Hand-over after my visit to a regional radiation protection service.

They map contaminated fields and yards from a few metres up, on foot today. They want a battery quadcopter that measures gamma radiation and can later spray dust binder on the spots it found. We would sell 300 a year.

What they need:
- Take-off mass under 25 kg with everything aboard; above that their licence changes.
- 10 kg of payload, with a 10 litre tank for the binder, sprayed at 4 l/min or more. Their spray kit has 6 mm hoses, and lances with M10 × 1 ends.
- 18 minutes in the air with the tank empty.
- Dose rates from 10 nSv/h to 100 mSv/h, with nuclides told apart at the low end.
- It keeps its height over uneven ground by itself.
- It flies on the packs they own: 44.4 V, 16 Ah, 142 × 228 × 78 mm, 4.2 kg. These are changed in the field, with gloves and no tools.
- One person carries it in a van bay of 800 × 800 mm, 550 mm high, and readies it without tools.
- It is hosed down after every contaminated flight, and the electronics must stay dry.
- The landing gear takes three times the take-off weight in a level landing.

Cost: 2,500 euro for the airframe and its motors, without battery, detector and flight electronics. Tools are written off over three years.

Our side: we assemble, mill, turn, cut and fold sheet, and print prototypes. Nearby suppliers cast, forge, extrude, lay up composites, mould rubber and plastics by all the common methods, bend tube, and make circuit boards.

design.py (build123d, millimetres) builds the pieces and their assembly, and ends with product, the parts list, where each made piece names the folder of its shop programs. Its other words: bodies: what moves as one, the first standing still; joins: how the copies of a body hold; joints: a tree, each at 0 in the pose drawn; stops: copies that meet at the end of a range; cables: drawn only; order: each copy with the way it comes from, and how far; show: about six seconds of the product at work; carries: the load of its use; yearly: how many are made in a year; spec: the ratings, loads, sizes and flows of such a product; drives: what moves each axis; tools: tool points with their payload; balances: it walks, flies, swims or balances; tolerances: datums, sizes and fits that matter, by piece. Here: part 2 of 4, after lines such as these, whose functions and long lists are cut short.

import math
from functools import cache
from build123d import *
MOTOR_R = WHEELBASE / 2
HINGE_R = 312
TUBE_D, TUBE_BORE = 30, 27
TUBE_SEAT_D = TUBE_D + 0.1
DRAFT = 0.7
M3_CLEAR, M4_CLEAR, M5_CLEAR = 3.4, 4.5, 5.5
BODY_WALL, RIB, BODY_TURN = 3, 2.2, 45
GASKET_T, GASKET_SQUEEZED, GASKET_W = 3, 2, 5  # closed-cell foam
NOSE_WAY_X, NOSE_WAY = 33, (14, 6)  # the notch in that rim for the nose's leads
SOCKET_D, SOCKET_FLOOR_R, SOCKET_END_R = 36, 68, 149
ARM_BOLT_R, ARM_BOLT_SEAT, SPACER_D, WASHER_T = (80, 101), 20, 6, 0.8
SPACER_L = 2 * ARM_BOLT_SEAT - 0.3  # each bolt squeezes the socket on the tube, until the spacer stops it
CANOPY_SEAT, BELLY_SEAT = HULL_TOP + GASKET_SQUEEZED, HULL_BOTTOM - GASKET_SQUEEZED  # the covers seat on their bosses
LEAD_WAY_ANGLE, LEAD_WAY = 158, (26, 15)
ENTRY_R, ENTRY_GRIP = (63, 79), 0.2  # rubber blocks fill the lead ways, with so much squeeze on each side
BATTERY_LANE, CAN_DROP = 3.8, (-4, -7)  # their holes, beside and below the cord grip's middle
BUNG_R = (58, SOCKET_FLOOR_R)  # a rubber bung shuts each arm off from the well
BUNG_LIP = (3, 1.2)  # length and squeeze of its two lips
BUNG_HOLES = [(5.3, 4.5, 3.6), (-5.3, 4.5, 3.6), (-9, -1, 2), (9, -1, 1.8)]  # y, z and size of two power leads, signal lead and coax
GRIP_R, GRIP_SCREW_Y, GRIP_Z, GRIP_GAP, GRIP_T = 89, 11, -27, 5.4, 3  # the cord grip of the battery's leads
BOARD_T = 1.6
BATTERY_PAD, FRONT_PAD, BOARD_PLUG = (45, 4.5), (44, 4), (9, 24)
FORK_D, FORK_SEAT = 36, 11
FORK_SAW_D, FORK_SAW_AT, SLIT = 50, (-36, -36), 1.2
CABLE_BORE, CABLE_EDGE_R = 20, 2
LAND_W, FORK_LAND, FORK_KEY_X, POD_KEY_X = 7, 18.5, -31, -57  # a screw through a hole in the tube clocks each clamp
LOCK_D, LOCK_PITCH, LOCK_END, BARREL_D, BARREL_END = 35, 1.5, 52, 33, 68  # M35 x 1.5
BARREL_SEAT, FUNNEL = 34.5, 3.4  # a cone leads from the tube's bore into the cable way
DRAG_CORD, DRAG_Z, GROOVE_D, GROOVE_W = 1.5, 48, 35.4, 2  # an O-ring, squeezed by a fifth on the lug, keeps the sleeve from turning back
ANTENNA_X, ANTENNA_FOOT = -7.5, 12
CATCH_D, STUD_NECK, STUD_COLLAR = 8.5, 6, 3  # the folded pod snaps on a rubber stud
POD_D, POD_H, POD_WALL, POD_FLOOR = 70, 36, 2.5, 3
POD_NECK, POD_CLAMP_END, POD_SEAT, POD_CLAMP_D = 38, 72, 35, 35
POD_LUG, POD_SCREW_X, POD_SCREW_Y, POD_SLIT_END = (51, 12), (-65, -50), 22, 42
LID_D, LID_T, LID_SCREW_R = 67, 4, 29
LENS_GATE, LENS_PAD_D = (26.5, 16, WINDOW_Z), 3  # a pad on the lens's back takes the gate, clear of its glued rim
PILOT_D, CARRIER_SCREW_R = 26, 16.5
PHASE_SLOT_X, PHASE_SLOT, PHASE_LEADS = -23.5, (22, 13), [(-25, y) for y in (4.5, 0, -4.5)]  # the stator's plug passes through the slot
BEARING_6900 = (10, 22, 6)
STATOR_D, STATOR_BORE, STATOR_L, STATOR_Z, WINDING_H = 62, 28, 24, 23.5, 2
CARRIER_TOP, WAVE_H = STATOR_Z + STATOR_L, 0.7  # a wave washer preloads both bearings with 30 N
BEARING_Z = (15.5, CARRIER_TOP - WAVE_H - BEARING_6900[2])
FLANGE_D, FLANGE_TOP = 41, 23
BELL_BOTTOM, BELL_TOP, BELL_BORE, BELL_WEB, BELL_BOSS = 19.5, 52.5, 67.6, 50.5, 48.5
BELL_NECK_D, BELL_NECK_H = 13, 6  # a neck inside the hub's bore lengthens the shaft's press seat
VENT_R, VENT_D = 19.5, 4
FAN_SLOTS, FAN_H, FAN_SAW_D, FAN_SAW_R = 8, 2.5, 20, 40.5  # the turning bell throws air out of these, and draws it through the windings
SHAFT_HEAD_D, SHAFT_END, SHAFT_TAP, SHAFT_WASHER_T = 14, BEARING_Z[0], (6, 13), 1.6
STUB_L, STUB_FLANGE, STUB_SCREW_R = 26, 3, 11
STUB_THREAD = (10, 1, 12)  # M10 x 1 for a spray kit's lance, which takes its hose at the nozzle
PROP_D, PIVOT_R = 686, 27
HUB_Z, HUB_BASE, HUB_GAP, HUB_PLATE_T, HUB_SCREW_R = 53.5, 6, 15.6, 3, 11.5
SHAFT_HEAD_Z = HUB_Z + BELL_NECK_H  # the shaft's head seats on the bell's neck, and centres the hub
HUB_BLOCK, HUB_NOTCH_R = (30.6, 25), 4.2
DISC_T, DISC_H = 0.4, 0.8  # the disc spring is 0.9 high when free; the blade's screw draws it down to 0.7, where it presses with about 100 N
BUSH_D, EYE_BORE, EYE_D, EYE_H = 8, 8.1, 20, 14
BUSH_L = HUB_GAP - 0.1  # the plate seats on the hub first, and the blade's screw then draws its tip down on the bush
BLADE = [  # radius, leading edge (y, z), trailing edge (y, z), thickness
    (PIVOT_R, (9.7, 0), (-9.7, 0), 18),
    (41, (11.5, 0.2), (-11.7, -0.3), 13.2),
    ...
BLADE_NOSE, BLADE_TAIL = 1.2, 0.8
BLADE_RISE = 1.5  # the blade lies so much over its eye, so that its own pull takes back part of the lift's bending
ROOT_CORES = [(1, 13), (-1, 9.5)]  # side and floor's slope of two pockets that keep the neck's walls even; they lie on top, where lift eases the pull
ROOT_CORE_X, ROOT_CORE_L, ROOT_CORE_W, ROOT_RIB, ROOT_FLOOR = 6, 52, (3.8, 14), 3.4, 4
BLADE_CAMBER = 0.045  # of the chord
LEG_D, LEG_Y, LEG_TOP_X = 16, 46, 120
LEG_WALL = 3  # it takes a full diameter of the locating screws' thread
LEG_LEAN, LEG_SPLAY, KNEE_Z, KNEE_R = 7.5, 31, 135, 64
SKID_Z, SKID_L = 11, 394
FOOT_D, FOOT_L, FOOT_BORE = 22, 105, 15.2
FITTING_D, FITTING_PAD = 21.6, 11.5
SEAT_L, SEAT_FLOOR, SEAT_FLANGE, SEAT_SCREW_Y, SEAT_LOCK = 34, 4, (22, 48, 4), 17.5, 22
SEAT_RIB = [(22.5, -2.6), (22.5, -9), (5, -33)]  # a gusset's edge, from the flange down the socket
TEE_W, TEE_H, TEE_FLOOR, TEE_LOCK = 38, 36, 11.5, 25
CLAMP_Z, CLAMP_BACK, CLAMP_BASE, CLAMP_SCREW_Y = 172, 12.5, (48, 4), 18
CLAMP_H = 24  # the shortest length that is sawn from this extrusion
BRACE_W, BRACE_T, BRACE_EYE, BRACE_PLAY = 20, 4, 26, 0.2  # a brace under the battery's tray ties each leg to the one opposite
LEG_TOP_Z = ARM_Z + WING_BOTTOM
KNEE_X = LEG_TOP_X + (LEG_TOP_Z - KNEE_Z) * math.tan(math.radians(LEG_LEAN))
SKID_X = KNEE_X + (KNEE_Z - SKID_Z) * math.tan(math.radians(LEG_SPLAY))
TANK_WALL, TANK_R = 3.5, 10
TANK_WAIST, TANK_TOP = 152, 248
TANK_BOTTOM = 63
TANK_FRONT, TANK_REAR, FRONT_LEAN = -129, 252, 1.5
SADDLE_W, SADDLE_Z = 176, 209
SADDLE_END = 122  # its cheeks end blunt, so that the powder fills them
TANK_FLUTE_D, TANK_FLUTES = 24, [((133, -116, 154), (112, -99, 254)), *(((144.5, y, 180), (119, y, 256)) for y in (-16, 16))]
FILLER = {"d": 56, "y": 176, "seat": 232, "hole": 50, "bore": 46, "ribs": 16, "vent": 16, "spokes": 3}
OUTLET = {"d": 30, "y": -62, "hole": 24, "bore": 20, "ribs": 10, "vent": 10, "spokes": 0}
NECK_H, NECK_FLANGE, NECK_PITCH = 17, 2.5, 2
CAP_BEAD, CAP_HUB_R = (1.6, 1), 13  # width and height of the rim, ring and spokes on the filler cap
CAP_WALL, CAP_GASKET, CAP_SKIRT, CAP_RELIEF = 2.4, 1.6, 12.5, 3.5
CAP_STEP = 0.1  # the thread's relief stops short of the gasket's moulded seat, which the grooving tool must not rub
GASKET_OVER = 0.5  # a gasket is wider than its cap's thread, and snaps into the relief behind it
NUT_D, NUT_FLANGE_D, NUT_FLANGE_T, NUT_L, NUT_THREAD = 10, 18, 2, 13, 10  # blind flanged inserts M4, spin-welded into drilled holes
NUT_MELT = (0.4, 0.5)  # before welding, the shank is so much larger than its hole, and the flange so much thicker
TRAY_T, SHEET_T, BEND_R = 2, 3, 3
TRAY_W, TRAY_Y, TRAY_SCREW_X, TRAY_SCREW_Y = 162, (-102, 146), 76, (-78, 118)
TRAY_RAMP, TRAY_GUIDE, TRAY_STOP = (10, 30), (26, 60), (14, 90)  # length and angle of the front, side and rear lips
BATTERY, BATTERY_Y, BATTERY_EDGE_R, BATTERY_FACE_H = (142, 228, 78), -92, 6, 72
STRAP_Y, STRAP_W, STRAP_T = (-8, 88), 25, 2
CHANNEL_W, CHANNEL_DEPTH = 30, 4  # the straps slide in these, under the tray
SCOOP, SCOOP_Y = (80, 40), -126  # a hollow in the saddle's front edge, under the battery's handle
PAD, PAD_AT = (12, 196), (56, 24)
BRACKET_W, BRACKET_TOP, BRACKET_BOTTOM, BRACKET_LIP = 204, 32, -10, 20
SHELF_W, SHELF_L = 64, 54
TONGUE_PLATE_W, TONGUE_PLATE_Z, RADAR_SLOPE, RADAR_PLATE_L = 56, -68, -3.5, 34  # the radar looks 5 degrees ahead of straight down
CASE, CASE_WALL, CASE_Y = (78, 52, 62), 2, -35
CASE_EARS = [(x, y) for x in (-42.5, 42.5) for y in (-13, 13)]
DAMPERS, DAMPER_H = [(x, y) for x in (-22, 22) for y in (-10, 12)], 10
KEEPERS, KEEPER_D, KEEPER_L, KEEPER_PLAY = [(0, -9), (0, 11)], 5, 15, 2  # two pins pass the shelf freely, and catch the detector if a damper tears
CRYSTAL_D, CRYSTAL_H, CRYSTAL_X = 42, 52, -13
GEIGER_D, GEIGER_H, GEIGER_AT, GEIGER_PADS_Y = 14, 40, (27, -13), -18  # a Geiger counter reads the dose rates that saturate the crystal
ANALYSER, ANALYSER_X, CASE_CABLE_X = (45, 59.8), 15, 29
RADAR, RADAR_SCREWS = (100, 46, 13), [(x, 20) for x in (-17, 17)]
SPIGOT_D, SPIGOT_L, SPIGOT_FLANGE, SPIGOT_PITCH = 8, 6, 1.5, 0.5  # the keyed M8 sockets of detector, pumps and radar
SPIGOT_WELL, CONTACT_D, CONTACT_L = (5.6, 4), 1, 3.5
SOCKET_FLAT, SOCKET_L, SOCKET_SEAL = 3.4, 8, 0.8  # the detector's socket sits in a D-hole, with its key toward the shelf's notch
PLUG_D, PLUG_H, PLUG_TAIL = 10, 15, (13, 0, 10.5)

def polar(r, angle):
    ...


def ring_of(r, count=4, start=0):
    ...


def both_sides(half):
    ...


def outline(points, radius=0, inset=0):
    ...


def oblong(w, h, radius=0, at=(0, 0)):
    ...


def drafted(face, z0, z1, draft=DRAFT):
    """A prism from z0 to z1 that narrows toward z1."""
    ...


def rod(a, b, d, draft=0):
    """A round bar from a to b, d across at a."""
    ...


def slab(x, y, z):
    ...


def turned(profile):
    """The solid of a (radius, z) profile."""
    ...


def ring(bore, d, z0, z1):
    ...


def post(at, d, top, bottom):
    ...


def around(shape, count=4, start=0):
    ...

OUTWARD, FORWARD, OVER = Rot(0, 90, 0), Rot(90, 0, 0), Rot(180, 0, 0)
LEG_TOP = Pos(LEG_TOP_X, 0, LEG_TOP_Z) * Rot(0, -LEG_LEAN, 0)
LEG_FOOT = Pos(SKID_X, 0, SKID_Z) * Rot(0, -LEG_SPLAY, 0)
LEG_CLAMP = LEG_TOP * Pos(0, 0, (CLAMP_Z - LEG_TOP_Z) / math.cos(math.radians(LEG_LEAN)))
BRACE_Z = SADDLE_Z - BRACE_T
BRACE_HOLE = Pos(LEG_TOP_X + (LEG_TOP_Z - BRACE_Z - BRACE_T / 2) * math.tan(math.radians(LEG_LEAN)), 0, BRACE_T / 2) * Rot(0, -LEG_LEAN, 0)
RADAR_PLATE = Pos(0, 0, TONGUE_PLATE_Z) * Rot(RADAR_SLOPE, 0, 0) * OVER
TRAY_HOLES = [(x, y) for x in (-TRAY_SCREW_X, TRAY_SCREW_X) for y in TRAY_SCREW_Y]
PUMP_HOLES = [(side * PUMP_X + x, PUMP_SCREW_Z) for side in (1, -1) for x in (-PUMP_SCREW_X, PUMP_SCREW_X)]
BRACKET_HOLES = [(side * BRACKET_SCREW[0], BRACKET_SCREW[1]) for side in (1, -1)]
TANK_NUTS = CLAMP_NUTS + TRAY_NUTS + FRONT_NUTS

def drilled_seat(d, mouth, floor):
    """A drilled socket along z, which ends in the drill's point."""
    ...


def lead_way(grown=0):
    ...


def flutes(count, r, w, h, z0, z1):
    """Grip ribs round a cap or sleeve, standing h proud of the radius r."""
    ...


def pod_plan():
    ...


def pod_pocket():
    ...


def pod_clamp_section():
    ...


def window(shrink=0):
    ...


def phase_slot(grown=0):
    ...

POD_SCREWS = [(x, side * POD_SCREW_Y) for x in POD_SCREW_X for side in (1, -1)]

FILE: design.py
@cache
def make_pod_housing():
    top = POD_H / 2
    with BuildPart() as pod:
        extrude(pod_plan(), top, both=True)
        extrude(Plane.YZ.offset(-POD_CLAMP_END) * pod_clamp_section(), POD_CLAMP_END - POD_NECK, dir=(1, 0, 0))
        extrude(Plane.XY.offset(-top) * pod_pocket(), POD_H - POD_FLOOR, dir=(0, 0, 1), mode=Mode.SUBTRACT)
        add([rod((0, 0, -top), (0, 0, LID_T - top), LID_D), rod((0, 0, 0), (0, 0, top), PILOT_D)], mode=Mode.SUBTRACT)
        add([rod((*at, -top), (*at, LID_T - top + 8), 3) for at in ring_of(LID_SCREW_R, 4, 45)], mode=Mode.SUBTRACT)
        add([rod((*at, 0), (*at, top), M3_CLEAR) for at in ring_of(CARRIER_SCREW_R, 4, 45)], mode=Mode.SUBTRACT)
        extrude(phase_slot(), top, dir=(0, 0, 1), mode=Mode.SUBTRACT)
        add([rod((-POD_CLAMP_END, 0, 0), (-POD_SEAT, 0, 0), TUBE_SEAT_D), rod((-POD_CLAMP_END, 0, 0), (-20, 0, 0), CABLE_BORE)], mode=Mode.SUBTRACT)
        add([rod((-POD_CLAMP_END, 0, 0), (0.5 - POD_CLAMP_END, 0, 0), TUBE_SEAT_D + 1, 45), rod((POD_KEY_X, 0, 0), (POD_KEY_X, 0, top), 3)], mode=Mode.SUBTRACT)
        add(slab((-POD_CLAMP_END, -POD_SLIT_END), (-30, 30), (-SLIT / 2, SLIT / 2)), mode=Mode.SUBTRACT)
        for at in POD_SCREWS:
            add([rod((*at, 0), (*at, 10), M3_CLEAR), rod((*at, 0), (*at, -10), 3)], mode=Mode.SUBTRACT)
        extrude(Plane.YZ.offset(24.5) * window(), 12, dir=(1, 0, 0), mode=Mode.SUBTRACT)
        add(rod((0, 20, 0), (0, POD_D, 0), CATCH_D), mode=Mode.SUBTRACT)
    return pod.part


def make_pod_lid():
    with BuildPart() as lid:
        with BuildSketch():
            Circle(LID_D / 2 - 0.2)
            with PolarLocations(LID_SCREW_R, 4, 45):
                Circle(M3_CLEAR / 2, mode=Mode.SUBTRACT)
            with PolarLocations(STUB_SCREW_R, 2):
                Circle(1.5, mode=Mode.SUBTRACT)
        extrude(amount=LID_T)
    return lid.part


@cache
def make_pod_lens():
    with BuildPart() as lens:
        add(Plane.YZ * drafted(window(0.1), 26, POD_D / 2 + 1, 0.6))
        add(ring(POD_D - 2 * POD_WALL + 0.4, POD_D + 0.6, -POD_H, POD_H), mode=Mode.INTERSECT)
        add(rod(Vector(LENS_GATE) + (3.5, 0, 0), LENS_GATE, LENS_PAD_D, 2))
    return lens.part


STUB_BORE = STUB_THREAD[0] - STUB_THREAD[1]
STUB = [(STUB_BORE / 2, 0), (15, 0), (15, -STUB_FLANGE), (7.4, -STUB_FLANGE), (7.4, 0.6 - STUB_L), (6.8, -STUB_L), (STUB_BORE / 2, -STUB_L)]


def make_nozzle_mount():
    with BuildPart() as stub:
        add(turned(STUB))
        add(rod((0, 0, -STUB_L), (0, 0, STUB_THREAD[2] - STUB_L), STUB_THREAD[0]), mode=Mode.SUBTRACT)
        with PolarLocations(STUB_SCREW_R, 2):
            Cylinder(M3_CLEAR / 2, 2 * STUB_FLANGE, mode=Mode.SUBTRACT)
    return stub.part


CARRIER = [(PILOT_D / 2 - 0.42, BEARING_Z[0]), (PILOT_D / 2 - 0.02, BEARING_Z[0] + 0.4), (PILOT_D / 2 - 0.02, POD_H / 2), (FLANGE_D / 2, POD_H / 2), (FLANGE_D / 2, FLANGE_TOP), (14.8, FLANGE_TOP), (14.8, STATOR_Z),
           (STATOR_BORE / 2 - 0.03, STATOR_Z), (STATOR_BORE / 2 - 0.03, CARRIER_TOP - 0.5), (STATOR_BORE / 2 - 0.53, CARRIER_TOP)]
SEAT_R, SHOULDER_R = BEARING_6900[1] / 2 - 0.004, 9.5
CARRIER_BORE = [(SEAT_R + 0.4, CARRIER_TOP), (SEAT_R, CARRIER_TOP - 0.4), (SEAT_R, BEARING_Z[1]), (SHOULDER_R, BEARING_Z[1]),
                (SHOULDER_R, BEARING_Z[0] + BEARING_6900[2]), (SEAT_R, BEARING_Z[0] + BEARING_6900[2]), (SEAT_R, BEARING_Z[0] + 0.4), (SEAT_R + 0.4, BEARING_Z[0])]


def make_stator_carrier():
    with BuildPart() as carrier:
        add(turned(CARRIER + CARRIER_BORE))
        add([rod((*at, POD_H / 2), (*at, FLANGE_TOP), 3) for at in ring_of(CARRIER_SCREW_R, 4, 45)], mode=Mode.SUBTRACT)
    return carrier.part


BELL = [(POD_D / 2, BELL_BOTTOM), (POD_D / 2, BELL_TOP - 1.2), (POD_D / 2 - 1.2, BELL_TOP), (16.5, BELL_TOP), (16.5, HUB_Z), (BELL_NECK_D / 2, HUB_Z), (BELL_NECK_D / 2, SHAFT_HEAD_Z)]
BELL_SKIRT = [(BELL_BORE / 2, CARRIER_TOP), (BELL_BORE / 2, BELL_BOTTOM + 0.4), (BELL_BORE / 2 + 0.4, BELL_BOTTOM)]
BELL_NOSE_R, BELL_BOSS_R, BELL_ROOM_R = 6.75, 16, 32.5
SHAFT_R = BEARING_6900[0] / 2
BELL_MOUTH = [(SHAFT_R + 0.3, SHAFT_HEAD_Z), (SHAFT_R, SHAFT_HEAD_Z - 0.5)]  # the shaft's lead-in


def make_motor_bell():
    inside = [*BELL_MOUTH, (SHAFT_R, CARRIER_TOP), (BELL_NOSE_R, CARRIER_TOP), (BELL_NOSE_R, BELL_BOSS), (BELL_BOSS_R, BELL_BOSS), (BELL_BOSS_R, BELL_WEB), (BELL_ROOM_R, BELL_WEB), (BELL_ROOM_R, CARRIER_TOP)]
    with BuildPart() as bell:
        add(turned(BELL + inside + BELL_SKIRT))
        add([rod((*at, CARRIER_TOP), (*at, HUB_Z), 3) for at in ring_of(HUB_SCREW_R, 4, 45)], mode=Mode.SUBTRACT)
        add([rod((*at, CARRIER_TOP), (*at, HUB_Z), VENT_D) for at in ring_of(VENT_R, 12, 15)], mode=Mode.SUBTRACT)
        add([rod((*at, BELL_WEB - FAN_H), (*at, BELL_WEB), FAN_SAW_D) for at in ring_of(FAN_SAW_R, FAN_SLOTS)], mode=Mode.SUBTRACT)
    return bell.part


SHAFT = [(0, SHAFT_END), (SHAFT_R - 0.5, SHAFT_END), (SHAFT_R, SHAFT_END + 0.5), (SHAFT_R, CARRIER_TOP), (SHAFT_R + 0.015, CARRIER_TOP + 0.5), (SHAFT_R + 0.015, SHAFT_HEAD_Z),
         (SHAFT_HEAD_D / 2 - 0.02, SHAFT_HEAD_Z), (SHAFT_HEAD_D / 2 - 0.02, SHAFT_HEAD_Z + 2.5), (SHAFT_HEAD_D / 2 - 0.52, SHAFT_HEAD_Z + 3), (0, SHAFT_HEAD_Z + 3)]


def make_motor_shaft():
    with BuildPart() as shaft:
        add(turned(SHAFT))
        d, depth = SHAFT_TAP
        add([rod((0, 0, SHAFT_END), (0, 0, SHAFT_END + depth), d), drilled_seat(d - 1, SHAFT_END, SHAFT_END + depth + 2)], mode=Mode.SUBTRACT)
    return shaft.part


# ---- Propeller
def hub_plan(width):
    with BuildSketch() as plan:
        SlotCenterToCenter(2 * PIVOT_R, EYE_D)
        add(outline(both_sides([(11, -width / 2), (PIVOT_R - 9, -EYE_D / 2), (PIVOT_R - 9, EYE_D / 2), (11, width / 2)])))
        fillet([v for v in plan.vertices() if 10 < abs(v.X) < PIVOT_R - 1], 4.2)
    return plan.face()


def hub_block():
    """Two posts on a waist."""
    with BuildSketch() as block:
        add(outline(both_sides([(11, -HUB_BLOCK[1] / 2), (HUB_BLOCK[0] / 2, -8), (HUB_BLOCK[0] / 2, 8), (11, HUB_BLOCK[1] / 2)]), 2))
        with Locations((0, HUB_BLOCK[1] / 2 + 0.5), (0, -HUB_BLOCK[1] / 2 - 0.5)):
            Circle(HUB_NOTCH_R, mode=Mode.SUBTRACT)
    return block.face()


def make_propeller_hub():
    with BuildPart() as hub:
        extrude(hub_plan(HUB_BLOCK[1] + 4), HUB_BASE, dir=(0, 0, 1))
        extrude(hub_block(), HUB_BASE + HUB_GAP)
        Hole(SHAFT_HEAD_D / 2)
        with PolarLocations(HUB_SCREW_R, 4, 45):
            Hole(M3_CLEAR / 2)
        with PolarLocations(PIVOT_R, 2):
            Hole(2.5)
    return hub.part


def make_hub_plate():
    with BuildPart() as plate:
        extrude(hub_plan(HUB_BLOCK[1]), HUB_PLATE_T, dir=(0, 0, 1))
        Hole(5)
        with PolarLocations(HUB_SCREW_R, 4, 45):
            Hole(M3_CLEAR / 2)
        with PolarLocations(PIVOT_R, 2):
            Hole(M5_CLEAR / 2)
    return plate.part


BUSH = [(2.6, 0), (BUSH_D / 2 - 0.35, 0), (BUSH_D / 2 - 0.05, 0.3), (BUSH_D / 2 - 0.05, BUSH_L - 0.3), (BUSH_D / 2 - 0.35, BUSH_L), (2.6, BUSH_L)]


def make_blade_bush():
    with BuildPart() as bush:
        add(turned(BUSH))
    return bush.part


def blade_rows(count=28):
    """The blade's rows at even steps, on curves that never overshoot the given ones."""
    rows = [(r, *lead, *trail, thick) for r, lead, trail, thick in BLADE]
    rates = [[(v - u) / (b[0] - a[0]) for u, v in zip(a, b)] for a, b in zip(rows, rows[1:])]
    slopes = [rates[0], *([2 * p * q / (p + q) if p * q > 0 else 0 for p, q in zip(a, b)] for a, b in zip(rates, rates[1:])), rates[-1]]
    for i in range(count):
        r = PIVOT_R + i * (PROP_D / 2 - PIVOT_R) / (count - 1)
        k = max(k for k in range(len(rates)) if rows[k][0] <= r)
        h = rows[k + 1][0] - rows[k][0]
        t = (r - rows[k][0]) / h
        row = [(1 + 2 * t) * (1 - t) ** 2 * a + t * (1 - t) ** 2 * h * p + t * t * (3 - 2 * t) * b + t * t * (t - 1) * h * q for a, b, p, q in zip(rows[k], rows[k + 1], slopes[k], slopes[k + 1])]
        rise = BLADE_RISE * min(max((r - 40) / 40, 0), 1)
        yield r, (row[1], row[2] + rise), (row[3], row[4] + rise), row[5]


def blade_camber(r, lead, trail):
    return BLADE_CAMBER * (lead[0] - trail[0]) * min(max((r - 40) / 40, 0), 1)


def aerofoil(r, lead, trail, thick, hand):
    """The section at radius r, with a small land at each edge; it fills out toward the root."""
    wing = min(max((r - 40) / 40, 0), 1)
    swell = [a + (b - a) * wing for a, b in zip((0, 0.74, 0.97, 1, 1, 0.99, 0.86, 0), (0, 0.55, 0.88, 1, 0.9, 0.62, 0.28, 0))]
    camber = blade_camber(r, lead, trail)
    skins = []
    for side in (1, -1):
        points = []
        for s, full in zip((0, 0.06, 0.17, 0.33, 0.52, 0.72, 0.89, 1), swell):
            land = BLADE_NOSE + (BLADE_TAIL - BLADE_NOSE) * s
            z = lead[1] + (trail[1] - lead[1]) * s + 4 * camber * s * (1 - s) + side * (land + (thick - land) * full) / 2
            points.append((r - PIVOT_R, hand * (lead[0] + (trail[0] - lead[0]) * s), z))
        skins.append(points)
    top, bottom = skins
    spots = [0, 0.08, 0.19, 0.34, 0.52, 0.72, 0.89, 1]
    return Wire([Edge.make_spline(top, parameters=spots), Edge.make_line(top[-1], bottom[-1]), Edge.make_spline(bottom, parameters=spots), Edge.make_line(bottom[0], top[0])])


def root_cores(hand):
    """Two round-bottomed pockets on top of the neck; their floors rise with its underside, and run out."""
    cores = []
    plan = [(0, 0), (ROOT_CORE_L, 0), (ROOT_CORE_L, ROOT_CORE_W[1]), (0, ROOT_CORE_W[0])]
    for side, slope in ROOT_CORES:
        with BuildPart() as core:
            add(drafted(outline([(ROOT_CORE_X + x, hand * side * (ROOT_RIB / 2 + y)) for x, y in plan], 1.7), -EYE_H / 2, EYE_H, -1))
            split(bisect_by=Plane(Pos(ROOT_CORE_X, 0, ROOT_FLOOR - EYE_H / 2) * Rot(0, -slope, 0)))
            fillet(core.faces().sort_by(Axis.Z)[0].edges(), 1.4)
        cores.append(core.part)
    return cores


@cache
def make_blade(hand, drilled=True):
    """hand: 1 turns anticlockwise seen from above, -1 clockwise. The eye is moulded with a web, so that no weld line crosses the neck.
    The neck runs out of the eye at its full width and height, and its underside, which lift stretches, is unbroken. At top speed 2 kN of pull
    and 74 N of lift give 20 to 24 MPa in the neck and 52 at the bore; hover at 25 kg gives 13 and 22."""
    with BuildPart() as blade:
        add(Solid.make_loft([aerofoil(*row, hand) for row in blade_rows()]))
        add(post((0, 0), EYE_D, EYE_H, -EYE_H))
        add([slab((-EYE_D, EYE_D), (-EYE_D, EYE_D), sorted((side * EYE_H / 2, side * EYE_D))) for side in (1, -1)], mode=Mode.SUBTRACT)
        add(root_cores(hand), mode=Mode.SUBTRACT)
        if drilled:
            Hole(EYE_BORE / 2)
        else:
            add([rod((0, 0, side * EYE_H / 2), (0, 0, side * 1.12), EYE_BORE - 0.15, 1) for side in (1, -1)], mode=Mode.SUBTRACT)
    return blade.part


# ---- Landing gear
LEG_LOCKS = [LEG_TOP * Pos(0, 0, -SEAT_LOCK), LEG_CLAMP, LEG_FOOT * Pos(0, 0, TEE_LOCK)]
LEG_ENDS = [(LEG_TOP * Pos(0, 0, -SEAT_FLOOR)).position, Vector(KNEE_X, 0, KNEE_Z), (LEG_FOOT * Pos(0, 0, TEE_FLOOR)).position]


def make_leg():
    with BuildPart() as leg:
        with BuildLine() as path:
            FilletPolyline(*LEG_ENDS, radius=KNEE_R)
        with BuildSketch(Plane(LEG_ENDS[0], z_dir=LEG_ENDS[1] - LEG_ENDS[0])):
            Circle(LEG_D / 2)
            Circle(LEG_D / 2 - LEG_WALL, mode=Mode.SUBTRACT)
        sweep(path=path.line)
        add([rod((0, 0, 0), (LEG_D, 0, 0), 3).moved(place) for place in LEG_LOCKS], mode=Mode.SUBTRACT)
    return leg.part


def make_skid():
    with BuildPart() as skid:
        with BuildSketch(Plane.XZ):
            Circle(LEG_D / 2)
            Circle(LEG_D / 2 - LEG_WALL, mode=Mode.SUBTRACT)
        extrude(amount=SKID_L / 2, both=True)
        add([rod((0, y, 0), (LEG_D, y, 0), 3) for y in (-LEG_Y, LEG_Y)], mode=Mode.SUBTRACT)
    return skid.part


SEAT_FACE = Rot(0, LEG_LEAN, 0)


@cache
def make_leg_seat(drilled=True):
    w, length, t = SEAT_FLANGE
    with BuildPart() as seat:
        add(drafted(oblong(w + 3, length, 5), 4, -10, 1).intersect(slab((-20, 20), (-30, 30), (-t, 0)).moved(SEAT_FACE)))
        add(rod((0, 0, -2), (0, 0, -SEAT_L), FITTING_D + 0.6, DRAFT))
        gusset = Solid.extrude(Plane.YZ.offset(-w) * outline(both_sides(SEAT_RIB)), (2 * w, 0, 0))
        for x in (-7.6, 7.6):
            add(drafted(oblong(3.4, 2 * SEAT_RIB[0][0], 1, (x, 0)), SEAT_RIB[0][1], SEAT_RIB[-1][1], DRAFT).intersect(gusset))
        add(drafted(oblong(5, 8, at=(FITTING_PAD - 2.25, 0)), -2.5, 6 - SEAT_L, 0.6))
        add(drilled_seat(LEG_D + 0.1, -SEAT_L, -SEAT_FLOOR) if drilled else rod((0, 0, -SEAT_L), (0, 0, -SEAT_FLOOR), LEG_D - 0.2, 0.6), mode=Mode.SUBTRACT)
        add(rod((0, 0, 2), (0, 0, -SEAT_L), 9), mode=Mode.SUBTRACT)
        add([rod((-0.3, y, 2), (-0.3, y, -8), 5) for y in (-SEAT_SCREW_Y, SEAT_SCREW_Y)], mode=Mode.SUBTRACT)
        if drilled:
            add(rod((0, 0, -SEAT_LOCK), (15, 0, -SEAT_LOCK), 3.2), mode=Mode.SUBTRACT)
    return seat.part


def tee_drain():
    return rod((0, 0, TEE_FLOOR), (0, 0, 2), 10, 1)


def tee_cores():
    """The drafted cores that the bores are drilled from."""
    along_skid = [rod((0, side * TEE_W / 2, 0), (0, 0, 0), LEG_D - 0.2, 0.6) for side in (1, -1)]
    return [rod((0, 0, TEE_H), (0, 0, TEE_FLOOR), LEG_D - 0.2, 0.6).fuse(tee_drain().cut(*along_skid)), *along_skid]


@cache
def make_skid_tee(drilled=True):
    with BuildPart() as tee:
        add([rod((0, -TEE_W / 2, 0), (0, TEE_W / 2, 0), FITTING_D), rod((0, 0, 0), (0, 0, TEE_H), FITTING_D - 0.2)])
        add([rod((8.5, 0, z), (FITTING_PAD, 0, z), 8.4, 3) for z in (0, TEE_LOCK)])
        add([rod((0, -TEE_W / 2, 0), (0, TEE_W / 2, 0), LEG_D + 0.1), drilled_seat(LEG_D + 0.1, TEE_H, TEE_FLOOR), tee_drain()] if drilled else tee_cores(), mode=Mode.SUBTRACT)
        add([rod((0, 0, z), (15, 0, z), 3.2) for z in (0, TEE_LOCK)], mode=Mode.SUBTRACT)
    return tee.part


def make_skid_sleeve():
    with BuildPart() as sleeve:
        add(rod((0, 0, 3 - FOOT_L), (0, 0, 3), FOOT_D))
        fillet(sleeve.edges().sort_by(Axis.Z)[-1], 4)
        add(rod((0, 0, 3 - FOOT_L), (0, 0, 0), FOOT_BORE), mode=Mode.SUBTRACT)
    return sleeve.part


def clamp_section():
    with BuildSketch() as section:
        Circle(FITTING_D / 2)
        add(oblong(FITTING_PAD, 8, at=(FITTING_PAD / 2, 0)))
        add(oblong(CLAMP_BACK, FITTING_D, at=(-CLAMP_BACK / 2, 0)))
        add(oblong(CLAMP_BASE[1], CLAMP_BASE[0], 1, (CLAMP_BASE[1] / 2 - CLAMP_BACK, 0)))
        fillet([v for v in section.vertices() if abs(v.X - CLAMP_BASE[1] + CLAMP_BACK) < 0.01 and abs(v.Y) < FITTING_D], 2)
        Circle(LEG_D / 2 + 0.1, mode=Mode.SUBTRACT)
    return section.face()


def make_tank_clamp():
    with BuildPart() as clamp:
        extrude(clamp_section(), CLAMP_H / 2, both=True)
        add([rod((-CLAMP_BACK, y, 0), (0, y, 0), M4_CLEAR) for y in (-CLAMP_SCREW_Y, CLAMP_SCREW_Y)] + [rod((0, 0, 0), (15, 0, 0), 3.2)], mode=Mode.SUBTRACT)
    return clamp.part


def brace_plan():
    with BuildSketch() as plan:
        Rectangle(2 * BRACE_HOLE.position.X, BRACE_W)
        with PolarLocations(BRACE_HOLE.position.X, 2):
            Circle(BRACE_EYE / 2)
        fillet([v for v in plan.vertices() if abs(abs(v.Y) - BRACE_W / 2) < 0.01], 8)
    return plan.face()


def make_leg_brace():
    """The legs pass through its eyes, so that it takes their spread in a landing off the tank."""
    with BuildPart() as brace:
        extrude(brace_plan(), BRACE_T, dir=(0, 0, 1))
        add(around(rod((0, 0, -BRACE_T), (0, 0, BRACE_T), LEG_D + BRACE_PLAY).moved(BRACE_HOLE), 2), mode=Mode.SUBTRACT)
    return brace.part


# ---- Tank
def tank_facets():
    """The planes of the tank's faces, less its edge radius: each side of the waist leans in above and below."""
    lean = math.radians(LEG_LEAN)
    side = LEG_TOP_X + (LEG_TOP_Z - TANK_WAIST) * math.tan(lean) - (CLAMP_BACK + NUT_FLANGE_T + TANK_R) / math.cos(lean)
    front, rear = TANK_FRONT + TANK_R / math.cos(math.radians(FRONT_LEAN)), TANK_REAR - TANK_R
    waist = [(-110, front), (110, front), (side, -82), (side, 112), (56, rear), (-56, rear)]
    leans = [(FRONT_LEAN, 18), (14, 24), (LEG_LEAN, 20), (16, 20), (5, 16)]
    facets = [((0, 0, TANK_TOP - TANK_R), (0, 0, 1)), ((0, 0, TANK_BOTTOM + TANK_R), (0, 0, -1)), ((0, front, 190), (0, -1, 0.62)), ((side, 0, 190), (1, 0, 0.42)), ((0, 70, TANK_TOP - TANK_R), (0, 0.27, 1))]  # the last one leaves the deck flat under the filler's whole foot
    for a, b, (up, down) in zip(waist, waist[1:], leans):
        out = Vector(b[1] - a[1], a[0] - b[0]).normalized()
        facets += [((*a, TANK_WAIST), (out.X, out.Y, math.tan(math.radians(angle)))) for angle in (up, -down)]
    return [Plane((side * x, y, z), z_dir=(side * i, j, k)) for (x, y, z), (i, j, k) in facets for side in ((1, -1) if abs(i) > 1e-6 else (1,))]


@cache
def tank_skin(inset):
    with BuildPart() as skin:
        add(slab((-200, 200), (-200, 300), (0, 300)))
        for facet in tank_facets():
            split(bisect_by=facet, keep=Keep.BOTTOM)
        offset(amount=TANK_R - inset, kind=Kind.ARC)
        with BuildPart(mode=Mode.SUBTRACT) as saddle:
            plan = both_sides([(SADDLE_W / 2, -190), (SADDLE_W / 2, SADDLE_END), (180, SADDLE_END), (180, 300)])
            add(drafted(outline(plan, 14 - inset, -inset), SADDLE_Z - inset, TANK_TOP + 10, -4))
            fillet(saddle.edges().group_by(Axis.Z)[0], 6 + inset)
        with BuildPart(mode=Mode.SUBTRACT) as channels:
            for (w, length), y in ((SCOOP, SCOOP_Y), *(((SADDLE_W - 18, CHANNEL_W), y) for y in STRAP_Y)):
                add(drafted(oblong(w + 1.4 * inset, length + 1.4 * inset, 4 + inset, (0, y)), SADDLE_Z - CHANNEL_DEPTH - inset, SADDLE_Z + 1, -20))
            fillet(channels.edges().group_by(Axis.Z)[0], 2 + inset)
        with BuildPart(mode=Mode.SUBTRACT) as slots:  # for the legs' braces
            add([drafted(oblong(2 * SKID_X, BRACE_W + 4 + 2 * inset, at=(0, y)), BRACE_Z - inset, TANK_TOP + 10, -2) for y in (-LEG_Y, LEG_Y)])
            fillet(slots.edges().filter_by(Axis.X).group_by(Axis.Z)[0], 1.5 + inset)
        fillet([edge for edge in skin.edges(Select.NEW) if edge.bounding_box().max.Z > SADDLE_Z + 3 and edge.bounding_box().size.Y < 3], 4 - inset)
        with BuildPart(mode=Mode.SUBTRACT) as dishes:  # the tray's inserts lie flush in these
            add([rod((*at, SADDLE_Z - NUT_FLANGE_T - inset), (*at, SADDLE_Z + 8), NUT_FLANGE_D + 3 + 2 * inset, -4) for at in TRAY_HOLES])
            fillet(dishes.edges().group_by(Axis.Z)[0], 1 + inset)
        for ends in TANK_FLUTES:
            add([rod(*((side * x, y, z) for x, y, z in ends), TANK_FLUTE_D + 2 * inset) for side in (1, -1)], mode=Mode.SUBTRACT)
        add(rod((0, FILLER["y"], TANK_WAIST), (0, FILLER["y"], FILLER["seat"] - inset), FILLER["d"] + 8 - 2 * inset))
        fillet([edge for edge in skin.edges(Select.NEW) if edge.bounding_box().max.Z < FILLER["seat"] - inset - 1], 2 + inset)
    return skin.part


FILLER_MOUTH = Pos(0, FILLER["y"], FILLER["seat"] + NECK_H)

OUTLET_MOUTH = Pos(0, OUTLET["y"], TANK_BOTTOM - NECK_H) * OVER
TANK_HOLES = [(mouth * Pos(0, 0, -NECK_H), neck["hole"]) for neck, mouth in ((FILLER, FILLER_MOUTH), (OUTLET, OUTLET_MOUTH))]
TANK_HOLES += [(place * Pos(0, 0, -NUT_FLANGE_T), NUT_D) for place in TANK_NUTS]


@cache
def make_tank(drilled=True):
    with BuildPart() as tank:
        add(tank_skin(0))
        add(tank_skin(TANK_WALL), mode=Mode.SUBTRACT)
        if drilled:
            add([rod((0, 0, 1), (0, 0, -TANK_WALL - 1), d).moved(place) for place, d in TANK_HOLES], mode=Mode.SUBTRACT)
    return tank.part


def neck_profile(neck):
    """The outside of a neck, from its mouth at z = 0 down to the spigot that enters the tank."""
    r, foot = neck["d"] / 2, -NECK_H
    return [(r - 1.3, 0), (r, -1.3), (r, foot + NECK_FLANGE), (r + 3, foot + NECK_FLANGE), (r + 3, foot), (neck["hole"] / 2 - 0.05, foot), (neck["hole"] / 2 - 0.05, foot - TANK_WALL)]


def tank_neck(neck):  # spin-welded to the tank, so that its thread can be turned
    with BuildPart() as part:
        add(turned([*neck_profile(neck), (neck["bore"] / 2, -NECK_H - TANK_WALL), (neck["bore"] / 2, 0)]))
    return part.part


def make_filler_neck():
    return tank_neck(FILLER)


def make_outlet_neck():
    return tank_neck(OUTLET)


def cap(neck, cut):
    """A screw cap; z = 0 is the inside of its top."""
    d, core = neck["d"] + 2 * CAP_WALL + 0.4, neck["d"] - NECK_PITCH
    with BuildPart() as part:
        add(rod((0, 0, -CAP_SKIRT), (0, 0, CAP_WALL), d, DRAFT))
        fillet(part.edges().sort_by(Axis.Z)[-1], 2)
        add(flutes(neck["ribs"], d / 2, 3, 2.5, -CAP_SKIRT, 0))
        if neck["spokes"]:
            with BuildSketch(Plane.XY.offset(CAP_WALL)):
                for r in (core / 2, CAP_HUB_R):
                    Circle(r + CAP_BEAD[0] / 2)
                    Circle(r - CAP_BEAD[0] / 2, mode=Mode.SUBTRACT)
                with PolarLocations((core / 2 + CAP_HUB_R) / 2, neck["spokes"], 90):
                    Rectangle(core / 2 - CAP_HUB_R, CAP_BEAD[0])
            extrude(amount=CAP_BEAD[1])
        add([rod((0, 0, -CAP_SKIRT), (0, 0, 0), core - 0.4, DRAFT), rod((0, 0, 0), (0, 0, CAP_WALL), neck["vent"])], mode=Mode.SUBTRACT)
        if cut:
            add([rod((0, 0, -CAP_SKIRT), (0, 0, -CAP_RELIEF), neck["d"]), rod((0, 0, -CAP_RELIEF), (0, 0, -CAP_STEP), neck["d"] + 2 * GASKET_OVER)], mode=Mode.SUBTRACT)
    return part.part


def make_filler_cap(cut=True):
    return cap(FILLER, cut)


def make_outlet_cap(cut=True):
    return cap(OUTLET, cut)


def bent_strip(points, width, plane, t=SHEET_T):
    """Sheet along a line of corner points, which lies in the plane and runs through the middle of the sheet."""
    with BuildPart() as strip:
        with BuildSketch(plane):
            with BuildLine():
                FilletPolyline(*points, radius=BEND_R + t / 2)
                offset(amount=t / 2, side=Side.BOTH)
            make_face()
            for end, near in ((points[0], points[1]), (points[-1], points[-2])):
                way = Vector(end) - Vector(near)
                with Locations(Location(end, math.degrees(math.atan2(way.Y, way.X)))):
                    Rectangle(t, 2 * t, align=(Align.MIN, Align.CENTER), mode=Mode.SUBTRACT)
        extrude(amount=width / 2, both=True)
    return strip.part


TRAY_PLAY, TRAY_STOP_W, TRAY_GUIDE_Y, TRAY_GUIDE_L, TRAY_GUIDE_LEAD = 0.6, 70, 40, 54, 18
TRAY_WINDOWS = [(0, -30, 96, 86), (0, 74, 96, 90)]


def lip_corner(edge, radius, angle):
    """Where a lip's middle line leaves the floor's, for it to pass the battery's rounded lower edge with play."""
    above = TRAY_T / 2 + GASKET_SQUEEZED + radius
    return edge - radius + (radius + TRAY_PLAY + TRAY_T / 2 - above * math.cos(math.radians(angle))) / math.sin(math.radians(angle))


TRAY_STOPS = (-lip_corner(-BATTERY_Y - 3, 0, TRAY_RAMP[1]), lip_corner(BATTERY_Y + BATTERY[1], 0, TRAY_STOP[1]))
TRAY_GUIDE_X = lip_corner(BATTERY[0] / 2, BATTERY_EDGE_R, TRAY_GUIDE[1])


def lipped(corners, first, last):
    """The middle line of the floor between two corners, with a lip at each."""
    (a, b), mid, (u, v), (s, t) = corners, TRAY_T / 2, polar(*first), polar(*last)
    return [(a - u, mid + v), (a, mid), (b, mid), (b + s, mid + t)]


def guide_lead(tip):
    """The corner that is cut off a side guide's front end, so that it steers the battery in; x runs up the guide."""
    front = TRAY_GUIDE_Y - TRAY_GUIDE_L / 2
    return outline([(tip - TRAY_GUIDE_LEAD - 1, front - 1), (tip + 1, front - 1), (tip + 1, front + TRAY_GUIDE_LEAD + 1)])


def tray_plan():
    """The tray's flat floor, notched for its four lips."""
    reach = BEND_R + TRAY_T / 2 + 1.5
    with BuildSketch() as plan:
        add(oblong(TRAY_W, TRAY_Y[1] - TRAY_Y[0], 6, (0, sum(TRAY_Y) / 2)))
        for y, way in zip(TRAY_STOPS, (-1, 1)):
            add(oblong(TRAY_STOP_W + 6, 40, 1, (0, y + way * (20 - reach))), mode=Mode.SUBTRACT)
            add(oblong(40, TRAY_GUIDE_L + 6, 1, (way * (TRAY_GUIDE_X + 20 - reach), TRAY_GUIDE_Y)), mode=Mode.SUBTRACT)
            add([oblong(5, STRAP_W + 2, 1, (way * (BATTERY[0] + STRAP_T) / 2, strap)) for strap in STRAP_Y], mode=Mode.SUBTRACT)
        with Locations(*TRAY_HOLES):
            Circle(M4_CLEAR / 2, mode=Mode.SUBTRACT)
    return plan.face()


def tray_windows():
    return [oblong(w, h, 8, (x, y)) for x, y, w, h in TRAY_WINDOWS]


def make_battery_tray():
    """The battery slides in over a low ramp, between two flared guides, up to a stop."""
    lead = drafted(guide_lead(TRAY_GUIDE[0]), -TRAY_T, TRAY_T, 0).moved(Pos(TRAY_GUIDE_X, 0, TRAY_T / 2) * Rot(0, -TRAY_GUIDE[1], 0))
    with BuildPart() as tray:
        extrude(tray_plan(), TRAY_T, dir=(0, 0, 1))
        add(bent_strip(lipped(TRAY_STOPS, TRAY_RAMP, TRAY_STOP), TRAY_STOP_W, Plane.YZ, TRAY_T))
        add(bent_strip(lipped((-TRAY_GUIDE_X, TRAY_GUIDE_X), TRAY_GUIDE, TRAY_GUIDE), TRAY_GUIDE_L, Plane.XZ.offset(-TRAY_GUIDE_Y), TRAY_T))
        add([lead, lead.mirror(Plane.YZ)], mode=Mode.SUBTRACT)
        extrude(tray_windows(), TRAY_T, dir=(0, 0, 1), mode=Mode.SUBTRACT)
    return tray.part


def make_battery_pad():
    with BuildPart() as pad:
        extrude(oblong(*PAD, 3), GASKET_T)
    return pad.part


# ---- Front unit
SHELF_HOLES = [(x, CASE_Y + y, d) for holes, d in ((DAMPERS, M3_CLEAR), (KEEPERS, KEEPER_D + 2 * KEEPER_PLAY)) for x, y in holes]


def shelf_notch(y):  # for the detector's plug
    return oblong(20, PLUG_D + 2 * KEEPER_PLAY, 4, (CASE_CABLE_X - PLUG_D / 2 - KEEPER_PLAY + 10, y))


def bracket_tongue():
    """The corner and the tip of the radar's tongue, as y and z in the middle of the sheet."""
    knee = (RADAR_PLATE * Pos(0, 0, -SHEET_T / 2)).position
    start, way = Vector(knee.Y, knee.Z), Vector(polar(1, 180 + RADAR_SLOPE))
    return start + way * ((-SHEET_T / 2 - knee.Y) / way.X), start + way * RADAR_PLATE_L


def make_front_bracket():
    mid, top = -SHEET_T / 2, BRACKET_TOP - SHEET_T / 2
    corner, tip = bracket_tongue()
    with BuildPart() as bracket:
        add(bent_strip([(mid, BRACKET_BOTTOM), (mid, top), (-BRACKET_LIP, top)], BRACKET_W, Plane.YZ))
        add(bent_strip([(mid, 0), (corner.X, corner.Y), (tip.X, tip.Y)], TONGUE_PLATE_W, Plane.YZ))
        add(drafted(oblong(SHELF_W, SHELF_L - 10, 4, (0, -SHELF_L / 2 - 5)), BRACKET_TOP - SHEET_T, BRACKET_TOP, 0))
        add([rod((x, 1, z), (x, -SHEET_T - 1, z), M4_CLEAR) for x, z in PUMP_HOLES + BRACKET_HOLES], mode=Mode.SUBTRACT)
        add([*(rod((x, y, top - 2), (x, y, top + 2), d) for x, y, d in SHELF_HOLES), drafted(shelf_notch(CASE_Y), top - 2, top + 2, 0)], mode=Mode.SUBTRACT)
        add([rod((*at, 1), (*at, -SHEET_T - 1), M3_CLEAR).moved(RADAR_PLATE) for at in RADAR_SCREWS], mode=Mode.SUBTRACT)
    return bracket.part


@cache
def make_detector_case():
    w, depth, h = CASE
    rim, floor = -GASKET_SQUEEZED, CASE_WALL - h
    with BuildPart() as case:
        add(drafted(oblong(w, depth, 6), rim, -h, 1))
        fillet(case.edges().group_by(Axis.Z)[0], 3)
        add([drafted(oblong(11, 8, 3.9, (x - math.copysign(1.5, x), y)), rim, -7, 1) for x, y in CASE_EARS])
        add([rod((*at, rim), (*at, 0), 6.8, 1) for at in CASE_EARS])  # the lid seats on these, with its gasket squeezed by a third
        add(drafted(oblong(w - 2 * CASE_WALL, depth - 2 * CASE_WALL, 4), rim, floor, 1), mode=Mode.SUBTRACT)
        fillet(case.edges(Select.LAST).group_by(Axis.Z)[0], CASE_WALL / 2)
        add(ring(CRYSTAL_D + 0.2, CRYSTAL_D + 2.6, floor - 1, floor + 3).moved(Pos(CRYSTAL_X, 0, 0)))  # the crystal's seat
        add(ring(GEIGER_D + 0.2, GEIGER_D + 2.6, floor - 1, floor + 3).moved(Pos(*GEIGER_AT, 0)))  # the Geiger counter's seat
        for side in (1, -1):  # guides for the analyser board
            add([drafted(oblong(1.9, 4.2, at=(ANALYSER_X + BOARD_T / 2 + x, side * (depth / 2 - 3.4))), floor, floor + 36, 0.55) for x in (-1.85, 1.85)])
        add(drafted(oblong(BOARD_T + 0.1, ANALYSER[0] + 0.4, at=(ANALYSER_X + BOARD_T / 2, 0)), floor, floor + CASE_WALL, -1), mode=Mode.SUBTRACT)  # the board stands on a flat floor
        add([rod((*at, 0), (*at, -7), 4) for at in CASE_EARS], mode=Mode.SUBTRACT)
    return case.part


def d_section(play=0):
    """The detector socket's threaded stem, with its flat."""
    with BuildSketch() as section:
        Circle(SPIGOT_D / 2 + play)
        with Locations((-SOCKET_FLAT - play, 0)):
            Rectangle(SPIGOT_D, SPIGOT_D, align=(Align.MAX, Align.CENTER), mode=Mode.SUBTRACT)
    return section.face()


def make_detector_lid():
    with BuildPart() as lid:
        with BuildSketch():
            RectangleRounded(CASE[0] + 16, CASE[1], 8)
            with Locations((CASE_CABLE_X, 0)):
                add(d_section(0.1), mode=Mode.SUBTRACT)
            with Locations(*CASE_EARS, *DAMPERS):
                Circle(M3_CLEAR / 2, mode=Mode.SUBTRACT)
            with Locations(*KEEPERS):
                Circle(1.5, mode=Mode.SUBTRACT)
        extrude(amount=SHEET_T)
    return lid.part


def make_case_gasket():
    with BuildPart() as gasket:
        with BuildSketch():
            RectangleRounded(*CASE[:2], 6)
            RectangleRounded(CASE[0] - 6, CASE[1] - 6, 3, mode=Mode.SUBTRACT)
        extrude(amount=GASKET_T)
    return gasket.part


def make_crystal_pad():
    with BuildPart() as pad:
        with BuildSketch():
            Circle(10)
        extrude(amount=12)
    return pad.part


def make_analyser_board():
    with BuildPart() as board:
        extrude(oblong(*ANALYSER), BOARD_T)
    return board.part


# ---- Standard parts
def hexagon(across):
    return outline(ring_of(across / math.sqrt(3), 6))


def screw(head, d, length, key):
    top = head[-1][1]
    with BuildPart() as part:
        add(turned([(0, -length), (0.38 * d, -length), (d / 2, 0.12 * d - length), (d / 2, 0), *head, (0, top)]))
        add(drafted(hexagon(key), top, 0.45 * top, 0), mode=Mode.SUBTRACT)
    return part.part


@cache
def make_cap_screw(length, d=3):  # ISO 4762
    r, key = {3: (2.75, 2.5), 4: (3.5, 3)}[d]
    return screw([(r, 0), (r, 0.9 * d), (r - 0.25, d)], d, length, key)


@cache
def make_button_screw(d, length):  # ISO 7380
    return screw([(0.95 * d, 0), (0.95 * d, 0.08 * d), (0.8 * d, 0.3 * d), (0.45 * d, 0.55 * d)], d, length, 0.6 * d)


def make_tapping_screw():  # 2.9 x 9.5
    with BuildPart() as part:
        add(turned([(0, -9.5), (0.3, -9.5), (1.45, -7.2), (1.45, 0), (2.75, 0), (2.75, 1.4), (1.8, 2.4), (0, 2.4)]))
        add([slab((-1.4, 1.4), (-0.35, 0.35), (1.2, 3)).fuse(slab((-0.35, 0.35), (-1.4, 1.4), (1.2, 3)))], mode=Mode.SUBTRACT)
    return part.part


def make_set_screw(d, length):  # ISO 4026
    with BuildPart() as part:
        add(turned([(0, -length), (0.38 * d, -length), (d / 2, 0.12 * d - length), (d / 2, 0), (0, 0)]))
        add(drafted(hexagon(d / 2), 0, -length / 2, 0), mode=Mode.SUBTRACT)
    return part.part


@cache
def make_lock_nut(d):  # ISO 10511
    across, flats, height = {3: (5.5, 2.4, 4), 4: (7, 3.2, 5), 6: (10, 5.2, 7)}[d]
    with BuildPart() as nut:
        extrude(hexagon(across), flats)
        add(turned([(0, flats), (0.47 * across, flats), (0.4 * across, height), (0, height)]))
        Hole(d / 2)
    return nut.part


@cache
def make_ring(bore, d, z0, z1):
    with BuildPart() as part:
        add(ring(bore, d, z0, z1))
    return part.part


def make_disc_spring():  # DIN 2093 C 16, as fitted
    with BuildPart() as spring:
        add(turned([(4.1, 0), (8, DISC_H - DISC_T), (8, DISC_H), (4.1, DISC_T)]))
    return spring.part


def make_o_ring():
    with BuildPart() as seal:
        Torus((BARREL_D + DRAG_CORD) / 2, DRAG_CORD / 2)
    return seal.part


def make_spacer():
    r, end = SPACER_D / 2, SPACER_L / 2
    with BuildPart() as spacer:
        add(turned([(2.1, -end), (r - 0.4, -end), (r, 0.7 - end), (r, end - 0.7), (r - 0.4, end), (2.1, end)]))
    return spacer.part


def make_tank_insert(welded=True):
    """Its oversize shank and the stock under its flange melt into the wall, and weld 286 mm2; no thread reaches the water.
    What is screwed to it bears on the brass core, so tightening puts no pull on the weld."""
    grip, stock = (0, 0) if welded else NUT_MELT
    under, r = -NUT_FLANGE_T - stock, (NUT_D + grip) / 2
    with BuildPart() as insert:
        add(turned([(0, 0), (NUT_FLANGE_D / 2, 0), (NUT_FLANGE_D / 2, under), (r, under), (r, -NUT_FLANGE_T - TANK_WALL), (NUT_D / 2 - 0.4, -NUT_L), (0, -NUT_L)]))
        with PolarLocations(NUT_FLANGE_D / 2, 4):  # notches for the spinning tool
            Box(5, 2.5, NUT_FLANGE_T, mode=Mode.SUBTRACT)
        add(rod((0, 0, 0), (0, 0, -NUT_THREAD), 4), mode=Mode.SUBTRACT)
    return insert.part


# ---- Bought units
ROOT_TUBE_L = HINGE_R - FORK_SEAT - SOCKET_FLOOR_R
OUTER_TUBE_L = MOTOR_R - POD_SEAT - HINGE_R - BARREL_SEAT
ESC, CONTROLLER, POWER_MODULE, RADIO, RTK = (40, 32, 15), (40, 56, 14), (19, 38, 11), (44, 28, 12), (50, 30, 13)
POWER_MODULE_X, BAY_Y = 32, 88.5
XT60, XT60_PLUG_H = (8.2, 15.6, 15), 9
PACK_PLUG, PACK_PLUG_AT = (26, 12, 14), (-46, 26)
PHASE_PLUG, PHASE_PLUG_AT = (18, 10, 7), Pos(-7, -6, 0) * Rot(0, 0, -90)
NOSE_LEAD_D, NOSE_LANES = 1.3, [(1.7 * k, -2.3 - k % 2 * 1.4) for k in range(3, -4, -1)]
PUMP_Y, PUMP_PORT_X, PUMP_PORT_Z, PUMP_HEAD_Z = -27, 12, -44, -34
PUMP_SOCKET, RADAR_SOCKET = Pos(0, PUMP_Y + 11, PUMP_HEAD_Z) * Rot(0, 0, 90) * OVER, Pos(38, 1, 0) * OVER
HOSE_TIE_DOWN, CABLE_TIE_DOWN, TIE_EYE, TEE_STEM = 62, 105, 10, 10
COUPLING_PORTS = [(0, 0, -8), (14, 0, 10)]


def make_tube(length, holes):
    with BuildPart() as tube:
        add(ring(TUBE_BORE, TUBE_D, 0, length).moved(OUTWARD))
        add([rod((x, 0, -20), (x, 0, 20), d) for x, d in holes], mode=Mode.SUBTRACT)
    return tube.part


def make_tie(d, eye):
    with BuildPart() as tie:
        with BuildSketch():
            Circle(d / 2 + 1.3)
            with Locations((d / 2 + 1 + eye / 2, 0)):
                Circle(eye / 2 + 1.3)
                Circle(eye / 2, mode=Mode.SUBTRACT)
            Circle(d / 2, mode=Mode.SUBTRACT)
        extrude(amount=3, both=True)
    return tie.part


def make_stator():
    with BuildPart() as stator:
        with BuildSketch(Plane.XY.offset(STATOR_Z)):
            Circle(STATOR_D / 2)
            with PolarLocations(26.5, 24, 7.5):
                Rectangle(11, 0.9, mode=Mode.SUBTRACT)
            Circle(STATOR_BORE / 2, mode=Mode.SUBTRACT)
        extrude(amount=STATOR_L)
        add(around(drafted(oblong(8, 4.4, at=(25.5, 0)), STATOR_Z - WINDING_H, CARRIER_TOP + WINDING_H, 0), 24))
    return stator.part


def make_magnet_ring():
    with BuildPart() as rotor:
        with BuildSketch(Plane.XY.offset(STATOR_Z)):
            Circle(BELL_BORE / 2 - 0.03)
            Circle(STATOR_D / 2 + 0.35, mode=Mode.SUBTRACT)
            with PolarLocations(STATOR_D / 2 + 0.6, 28):
                Rectangle(2, 1.2, mode=Mode.SUBTRACT)
        extrude(amount=STATOR_L)
    return rotor.part


def make_box(size, ports=()):
    """A cased or potted unit that stands on z = 0, with the recesses of its sockets in its top."""
    with BuildPart() as box:
        extrude(oblong(*size[:2], min(size) / 4), size[2])
        chamfer(box.edges().group_by(Axis.Z)[-1], 0.8)
        for x, y, w, h in ports:
            add(drafted(oblong(w, h, at=(x, y)), size[2], size[2] - 2, 0), mode=Mode.SUBTRACT)
    return box.part


def phase_key(grown=0):
    return outline([(-7.5, -3), (7.5, -3), (7.5, 1), (5.5, 3), (-5.5, 3), (-7.5, 1)], inset=-grown)


def make_speed_controller():
    with BuildPart() as controller:
        add(make_box(ESC))
        add(drafted(phase_key(), ESC[2], ESC[2] - 6, 0).moved(PHASE_PLUG_AT), mode=Mode.SUBTRACT)
    return controller.part


def make_phase_plug():
    with BuildPart() as plug:
        add(make_box(PHASE_PLUG))
        add(drafted(phase_key(0.02), 0, -6, 0))
    return plug.part


def make_phase_grommet():
    """It is slit, so that it goes on the leads after their plug has passed the slot."""
    with BuildPart() as grommet:
        extrude(phase_slot(0.1), POD_FLOOR, dir=(0, 0, 1))
        extrude(phase_slot(1.5), 1.5, dir=(0, 0, -1))
        with Locations(*PHASE_LEADS):
            Cylinder(1.5, 2 * POD_FLOOR, mode=Mode.SUBTRACT)
    return grommet.part


def spigot(poles, shrink=0):
    """The barrel of an M8 socket, with its keyway and its pins."""
    floor = SPIGOT_L - SPIGOT_WELL[1]
    barrel = rod((0, 0, 0), (0, 0, SPIGOT_L), SPIGOT_D - shrink).cut(slab((SPIGOT_D / 2 - 0.6, SPIGOT_D), (-0.6, 0.6), (0, SPIGOT_L)))
    barrel = barrel.cut(rod((0, 0, floor), (0, 0, SPIGOT_L), SPIGOT_WELL[0] - shrink))
    return barrel.fuse(*(rod((*at, floor), (*at, floor + CONTACT_L), CONTACT_D - shrink) for at in poles))


def make_front_plug(poles):
    with BuildPart() as plug:
        add(turned([(0, 0), (PLUG_D / 2, 0), (PLUG_D / 2, PLUG_H - 1), (PLUG_D / 2 - 1, PLUG_H), (0, PLUG_H)]))
        add(rod((0, 0, PLUG_TAIL[2]), PLUG_TAIL, 6.5))
        add([spigot(poles, 0.04), rod((0, 0, 0), (0, 0, 0.4), SPIGOT_D + 0.7, 45)], mode=Mode.SUBTRACT)
    return plug.part


def make_xt60(height, socket):
    """The chamfered end of an XT60 is its minus pole."""
    shell = [(XT60[0] / 2, XT60[1] / 2), (-XT60[0] / 2, XT60[1] / 2), (-XT60[0] / 2, 2.5 - XT60[1] / 2), (-1.6, -XT60[1] / 2), (1.6, -XT60[1] / 2), (XT60[0] / 2, 2.5 - XT60[1] / 2)]
    with BuildPart() as plug:
        extrude(outline(shell), height)
        add(drafted(outline(shell, inset=0.9 if socket else 0.88), height if socket else 0, height - 7 if socket else -7, 0), mode=Mode.SUBTRACT if socket else Mode.ADD)
    return plug.part


def make_antenna():
    with BuildPart() as antenna:
        add(turned([(1.3, -ANTENNA_FOOT), (3, -ANTENNA_FOOT), (3, 0), (10.5, 0), (10.5, 8), (9, 10), (9.4, 11), (9.4, 43), (8.4, 44), (0, 44), (0, 1), (1.3, 1)]))
    return antenna.part


def make_whip():
    with BuildPart() as whip:
        add(turned([(1.3, -ANTENNA_FOOT), (3, -ANTENNA_FOOT), (3, 0), (5, 0), (5, 8), (2.6, 11), (2.2, 77), (1.2, 78), (0, 78), (0, 1), (1.3, 1)]))
    return whip.part


def make_lamp():
    with BuildPart() as lamp:
        add(turned([(0, -9), (5, -9), (5, 0), (6.2, 0), (6.2, 1), (4.6, 2.6), (2.4, 3.4), (0, 3.6)]))
    return lamp.part


def make_camera():
    with BuildPart() as camera:
        extrude(oblong(14, 14, 1), -8.5)
        add(turned([(0, 0), (4, 0), (4, 4.4), (3, 4.4), (2.6, 3.8), (0, 4.3)]))
    return camera.part


BATTERY_ENTRY = [(BATTERY_LANE, 0, 0, 6), (-BATTERY_LANE, 0, 0, 6), (0, *CAN_DROP, 2.5)]
FRONT_ENTRY = [(FRONT_PAD[1] * (1.5 - k), 0, 0, d) for k, d in enumerate((3, 3, 2.5, 2.5))]


def make_lead_entry(holes):
    """It closes round the leads, and is slit from the top, so that the cover comes off without them. holes: y, z at each end, size."""
    level = GRIP_Z - BELLY_SEAT
    with BuildPart() as block:
        add(lead_way(ENTRY_GRIP).rotate(Axis.Z, -LEAD_WAY_ANGLE))
        add(slab(ENTRY_R, (-LEAD_WAY[0], LEAD_WAY[0]), (-2 * LEAD_WAY[1], 0)), mode=Mode.INTERSECT)
        add([rod((ENTRY_R[0] - 1, y, level + inner), (ENTRY_R[1] + 1, y, level + outer), d) for y, inner, outer, d in holes], mode=Mode.SUBTRACT)
    return block.part


def make_arm_bung():
    with BuildPart() as bung:
        add(rod((BUNG_R[1], 0, 0), (BUNG_R[0], 0, 0), TUBE_BORE + 1))
        add([rod((r, 0, 0), (r + BUNG_LIP[0], 0, 0), TUBE_BORE + 1.5 + 2 * BUNG_LIP[1], 30) for r in (BUNG_R[0] + 1, BUNG_R[0] + 5)])
        add([rod((BUNG_R[0], y, z), (BUNG_R[1], y, z), d) for y, z, d in BUNG_HOLES], mode=Mode.SUBTRACT)
    return bung.part


def make_nose_grommet():
    w, h = NOSE_WAY
    with BuildPart() as grommet:
        add(drafted(oblong(w + 0.3, BODY_WALL + 2), 0, -h, 3))
        add([slab((-w / 2 - 1.5, w / 2 + 1.5), sorted((side * BODY_WALL / 2, side * (BODY_WALL / 2 + 1.5))), (-h - 1.5, 0)) for side in (1, -1)])
        add([rod((x, -BODY_WALL, z), (x, BODY_WALL, z), NOSE_LEAD_D) for x, z in NOSE_LANES], mode=Mode.SUBTRACT)
    return grommet.part


def make_battery():
    w, length, h = BATTERY
    with BuildPart() as pack:
        add(slab((-w / 2, w / 2), (5, length), (0, h)))
        fillet(pack.edges().filter_by(Axis.Y), BATTERY_EDGE_R)
        fillet(pack.faces().sort_by(Axis.Y)[-1].edges(), 4)
        add(Solid.extrude(Plane.YZ.offset(-w) * outline([(5, BATTERY_FACE_H), (15, h), (5, h)]), (2 * w, 0, 0)), mode=Mode.SUBTRACT)
        for side in (1, -1):
            add(drafted(oblong(18, 14, 4, (side * (w / 2 - 9), 7)), 0, BATTERY_FACE_H, 0))  # corner bumpers
            add([rod((side * (w / 2 - 9), 0, z), (side * (w / 2 - 9), 2, z), 6) for z in (10, BATTERY_FACE_H - 10)], mode=Mode.SUBTRACT)  # sunk case screws
            add(drafted(oblong(14, 20, 3, (side * 46, -5)), 22, 56, 0))  # the handle's cheeks
            add(rod((side * 32, 1, 63), (side * 32, 6, 63), 9))  # the lid's latch buttons
            add([slab((side * w / 2 - 1.2, side * w / 2 + 1.2), (y, y + 16), (14, h - 14)) for y in range(28, 160, 24)], mode=Mode.SUBTRACT)
        add(slab((-50, 50), (0, 6), (5, 14)))
        add(rod((-46, -9, 48), (46, -9, 48), 10))
        add(slab((-30, 30), (2, 6), (22, 38)))  # charge gauge and its button
        add([rod((x, 0.8, 30), (x, 3, 30), 3) for x in (-20, -13, -6, 1)] + [rod((17, 0, 30), (17, 3, 30), 9)])
        add([slab((-w / 2 + 8, w / 2 - 8), (y, y + 2), (h - 1.2, h)) for y in (17, 44, length - 18)], mode=Mode.SUBTRACT)
        add(drafted(oblong(20, 8, 3, PACK_PLUG_AT), h, h - 8, 0), mode=Mode.SUBTRACT)
    return pack.part


def make_battery_plug():
    with BuildPart() as plug:
        add(make_box(PACK_PLUG))
        extrude(oblong(20.04, 8.04, 3), -8)
    return plug.part
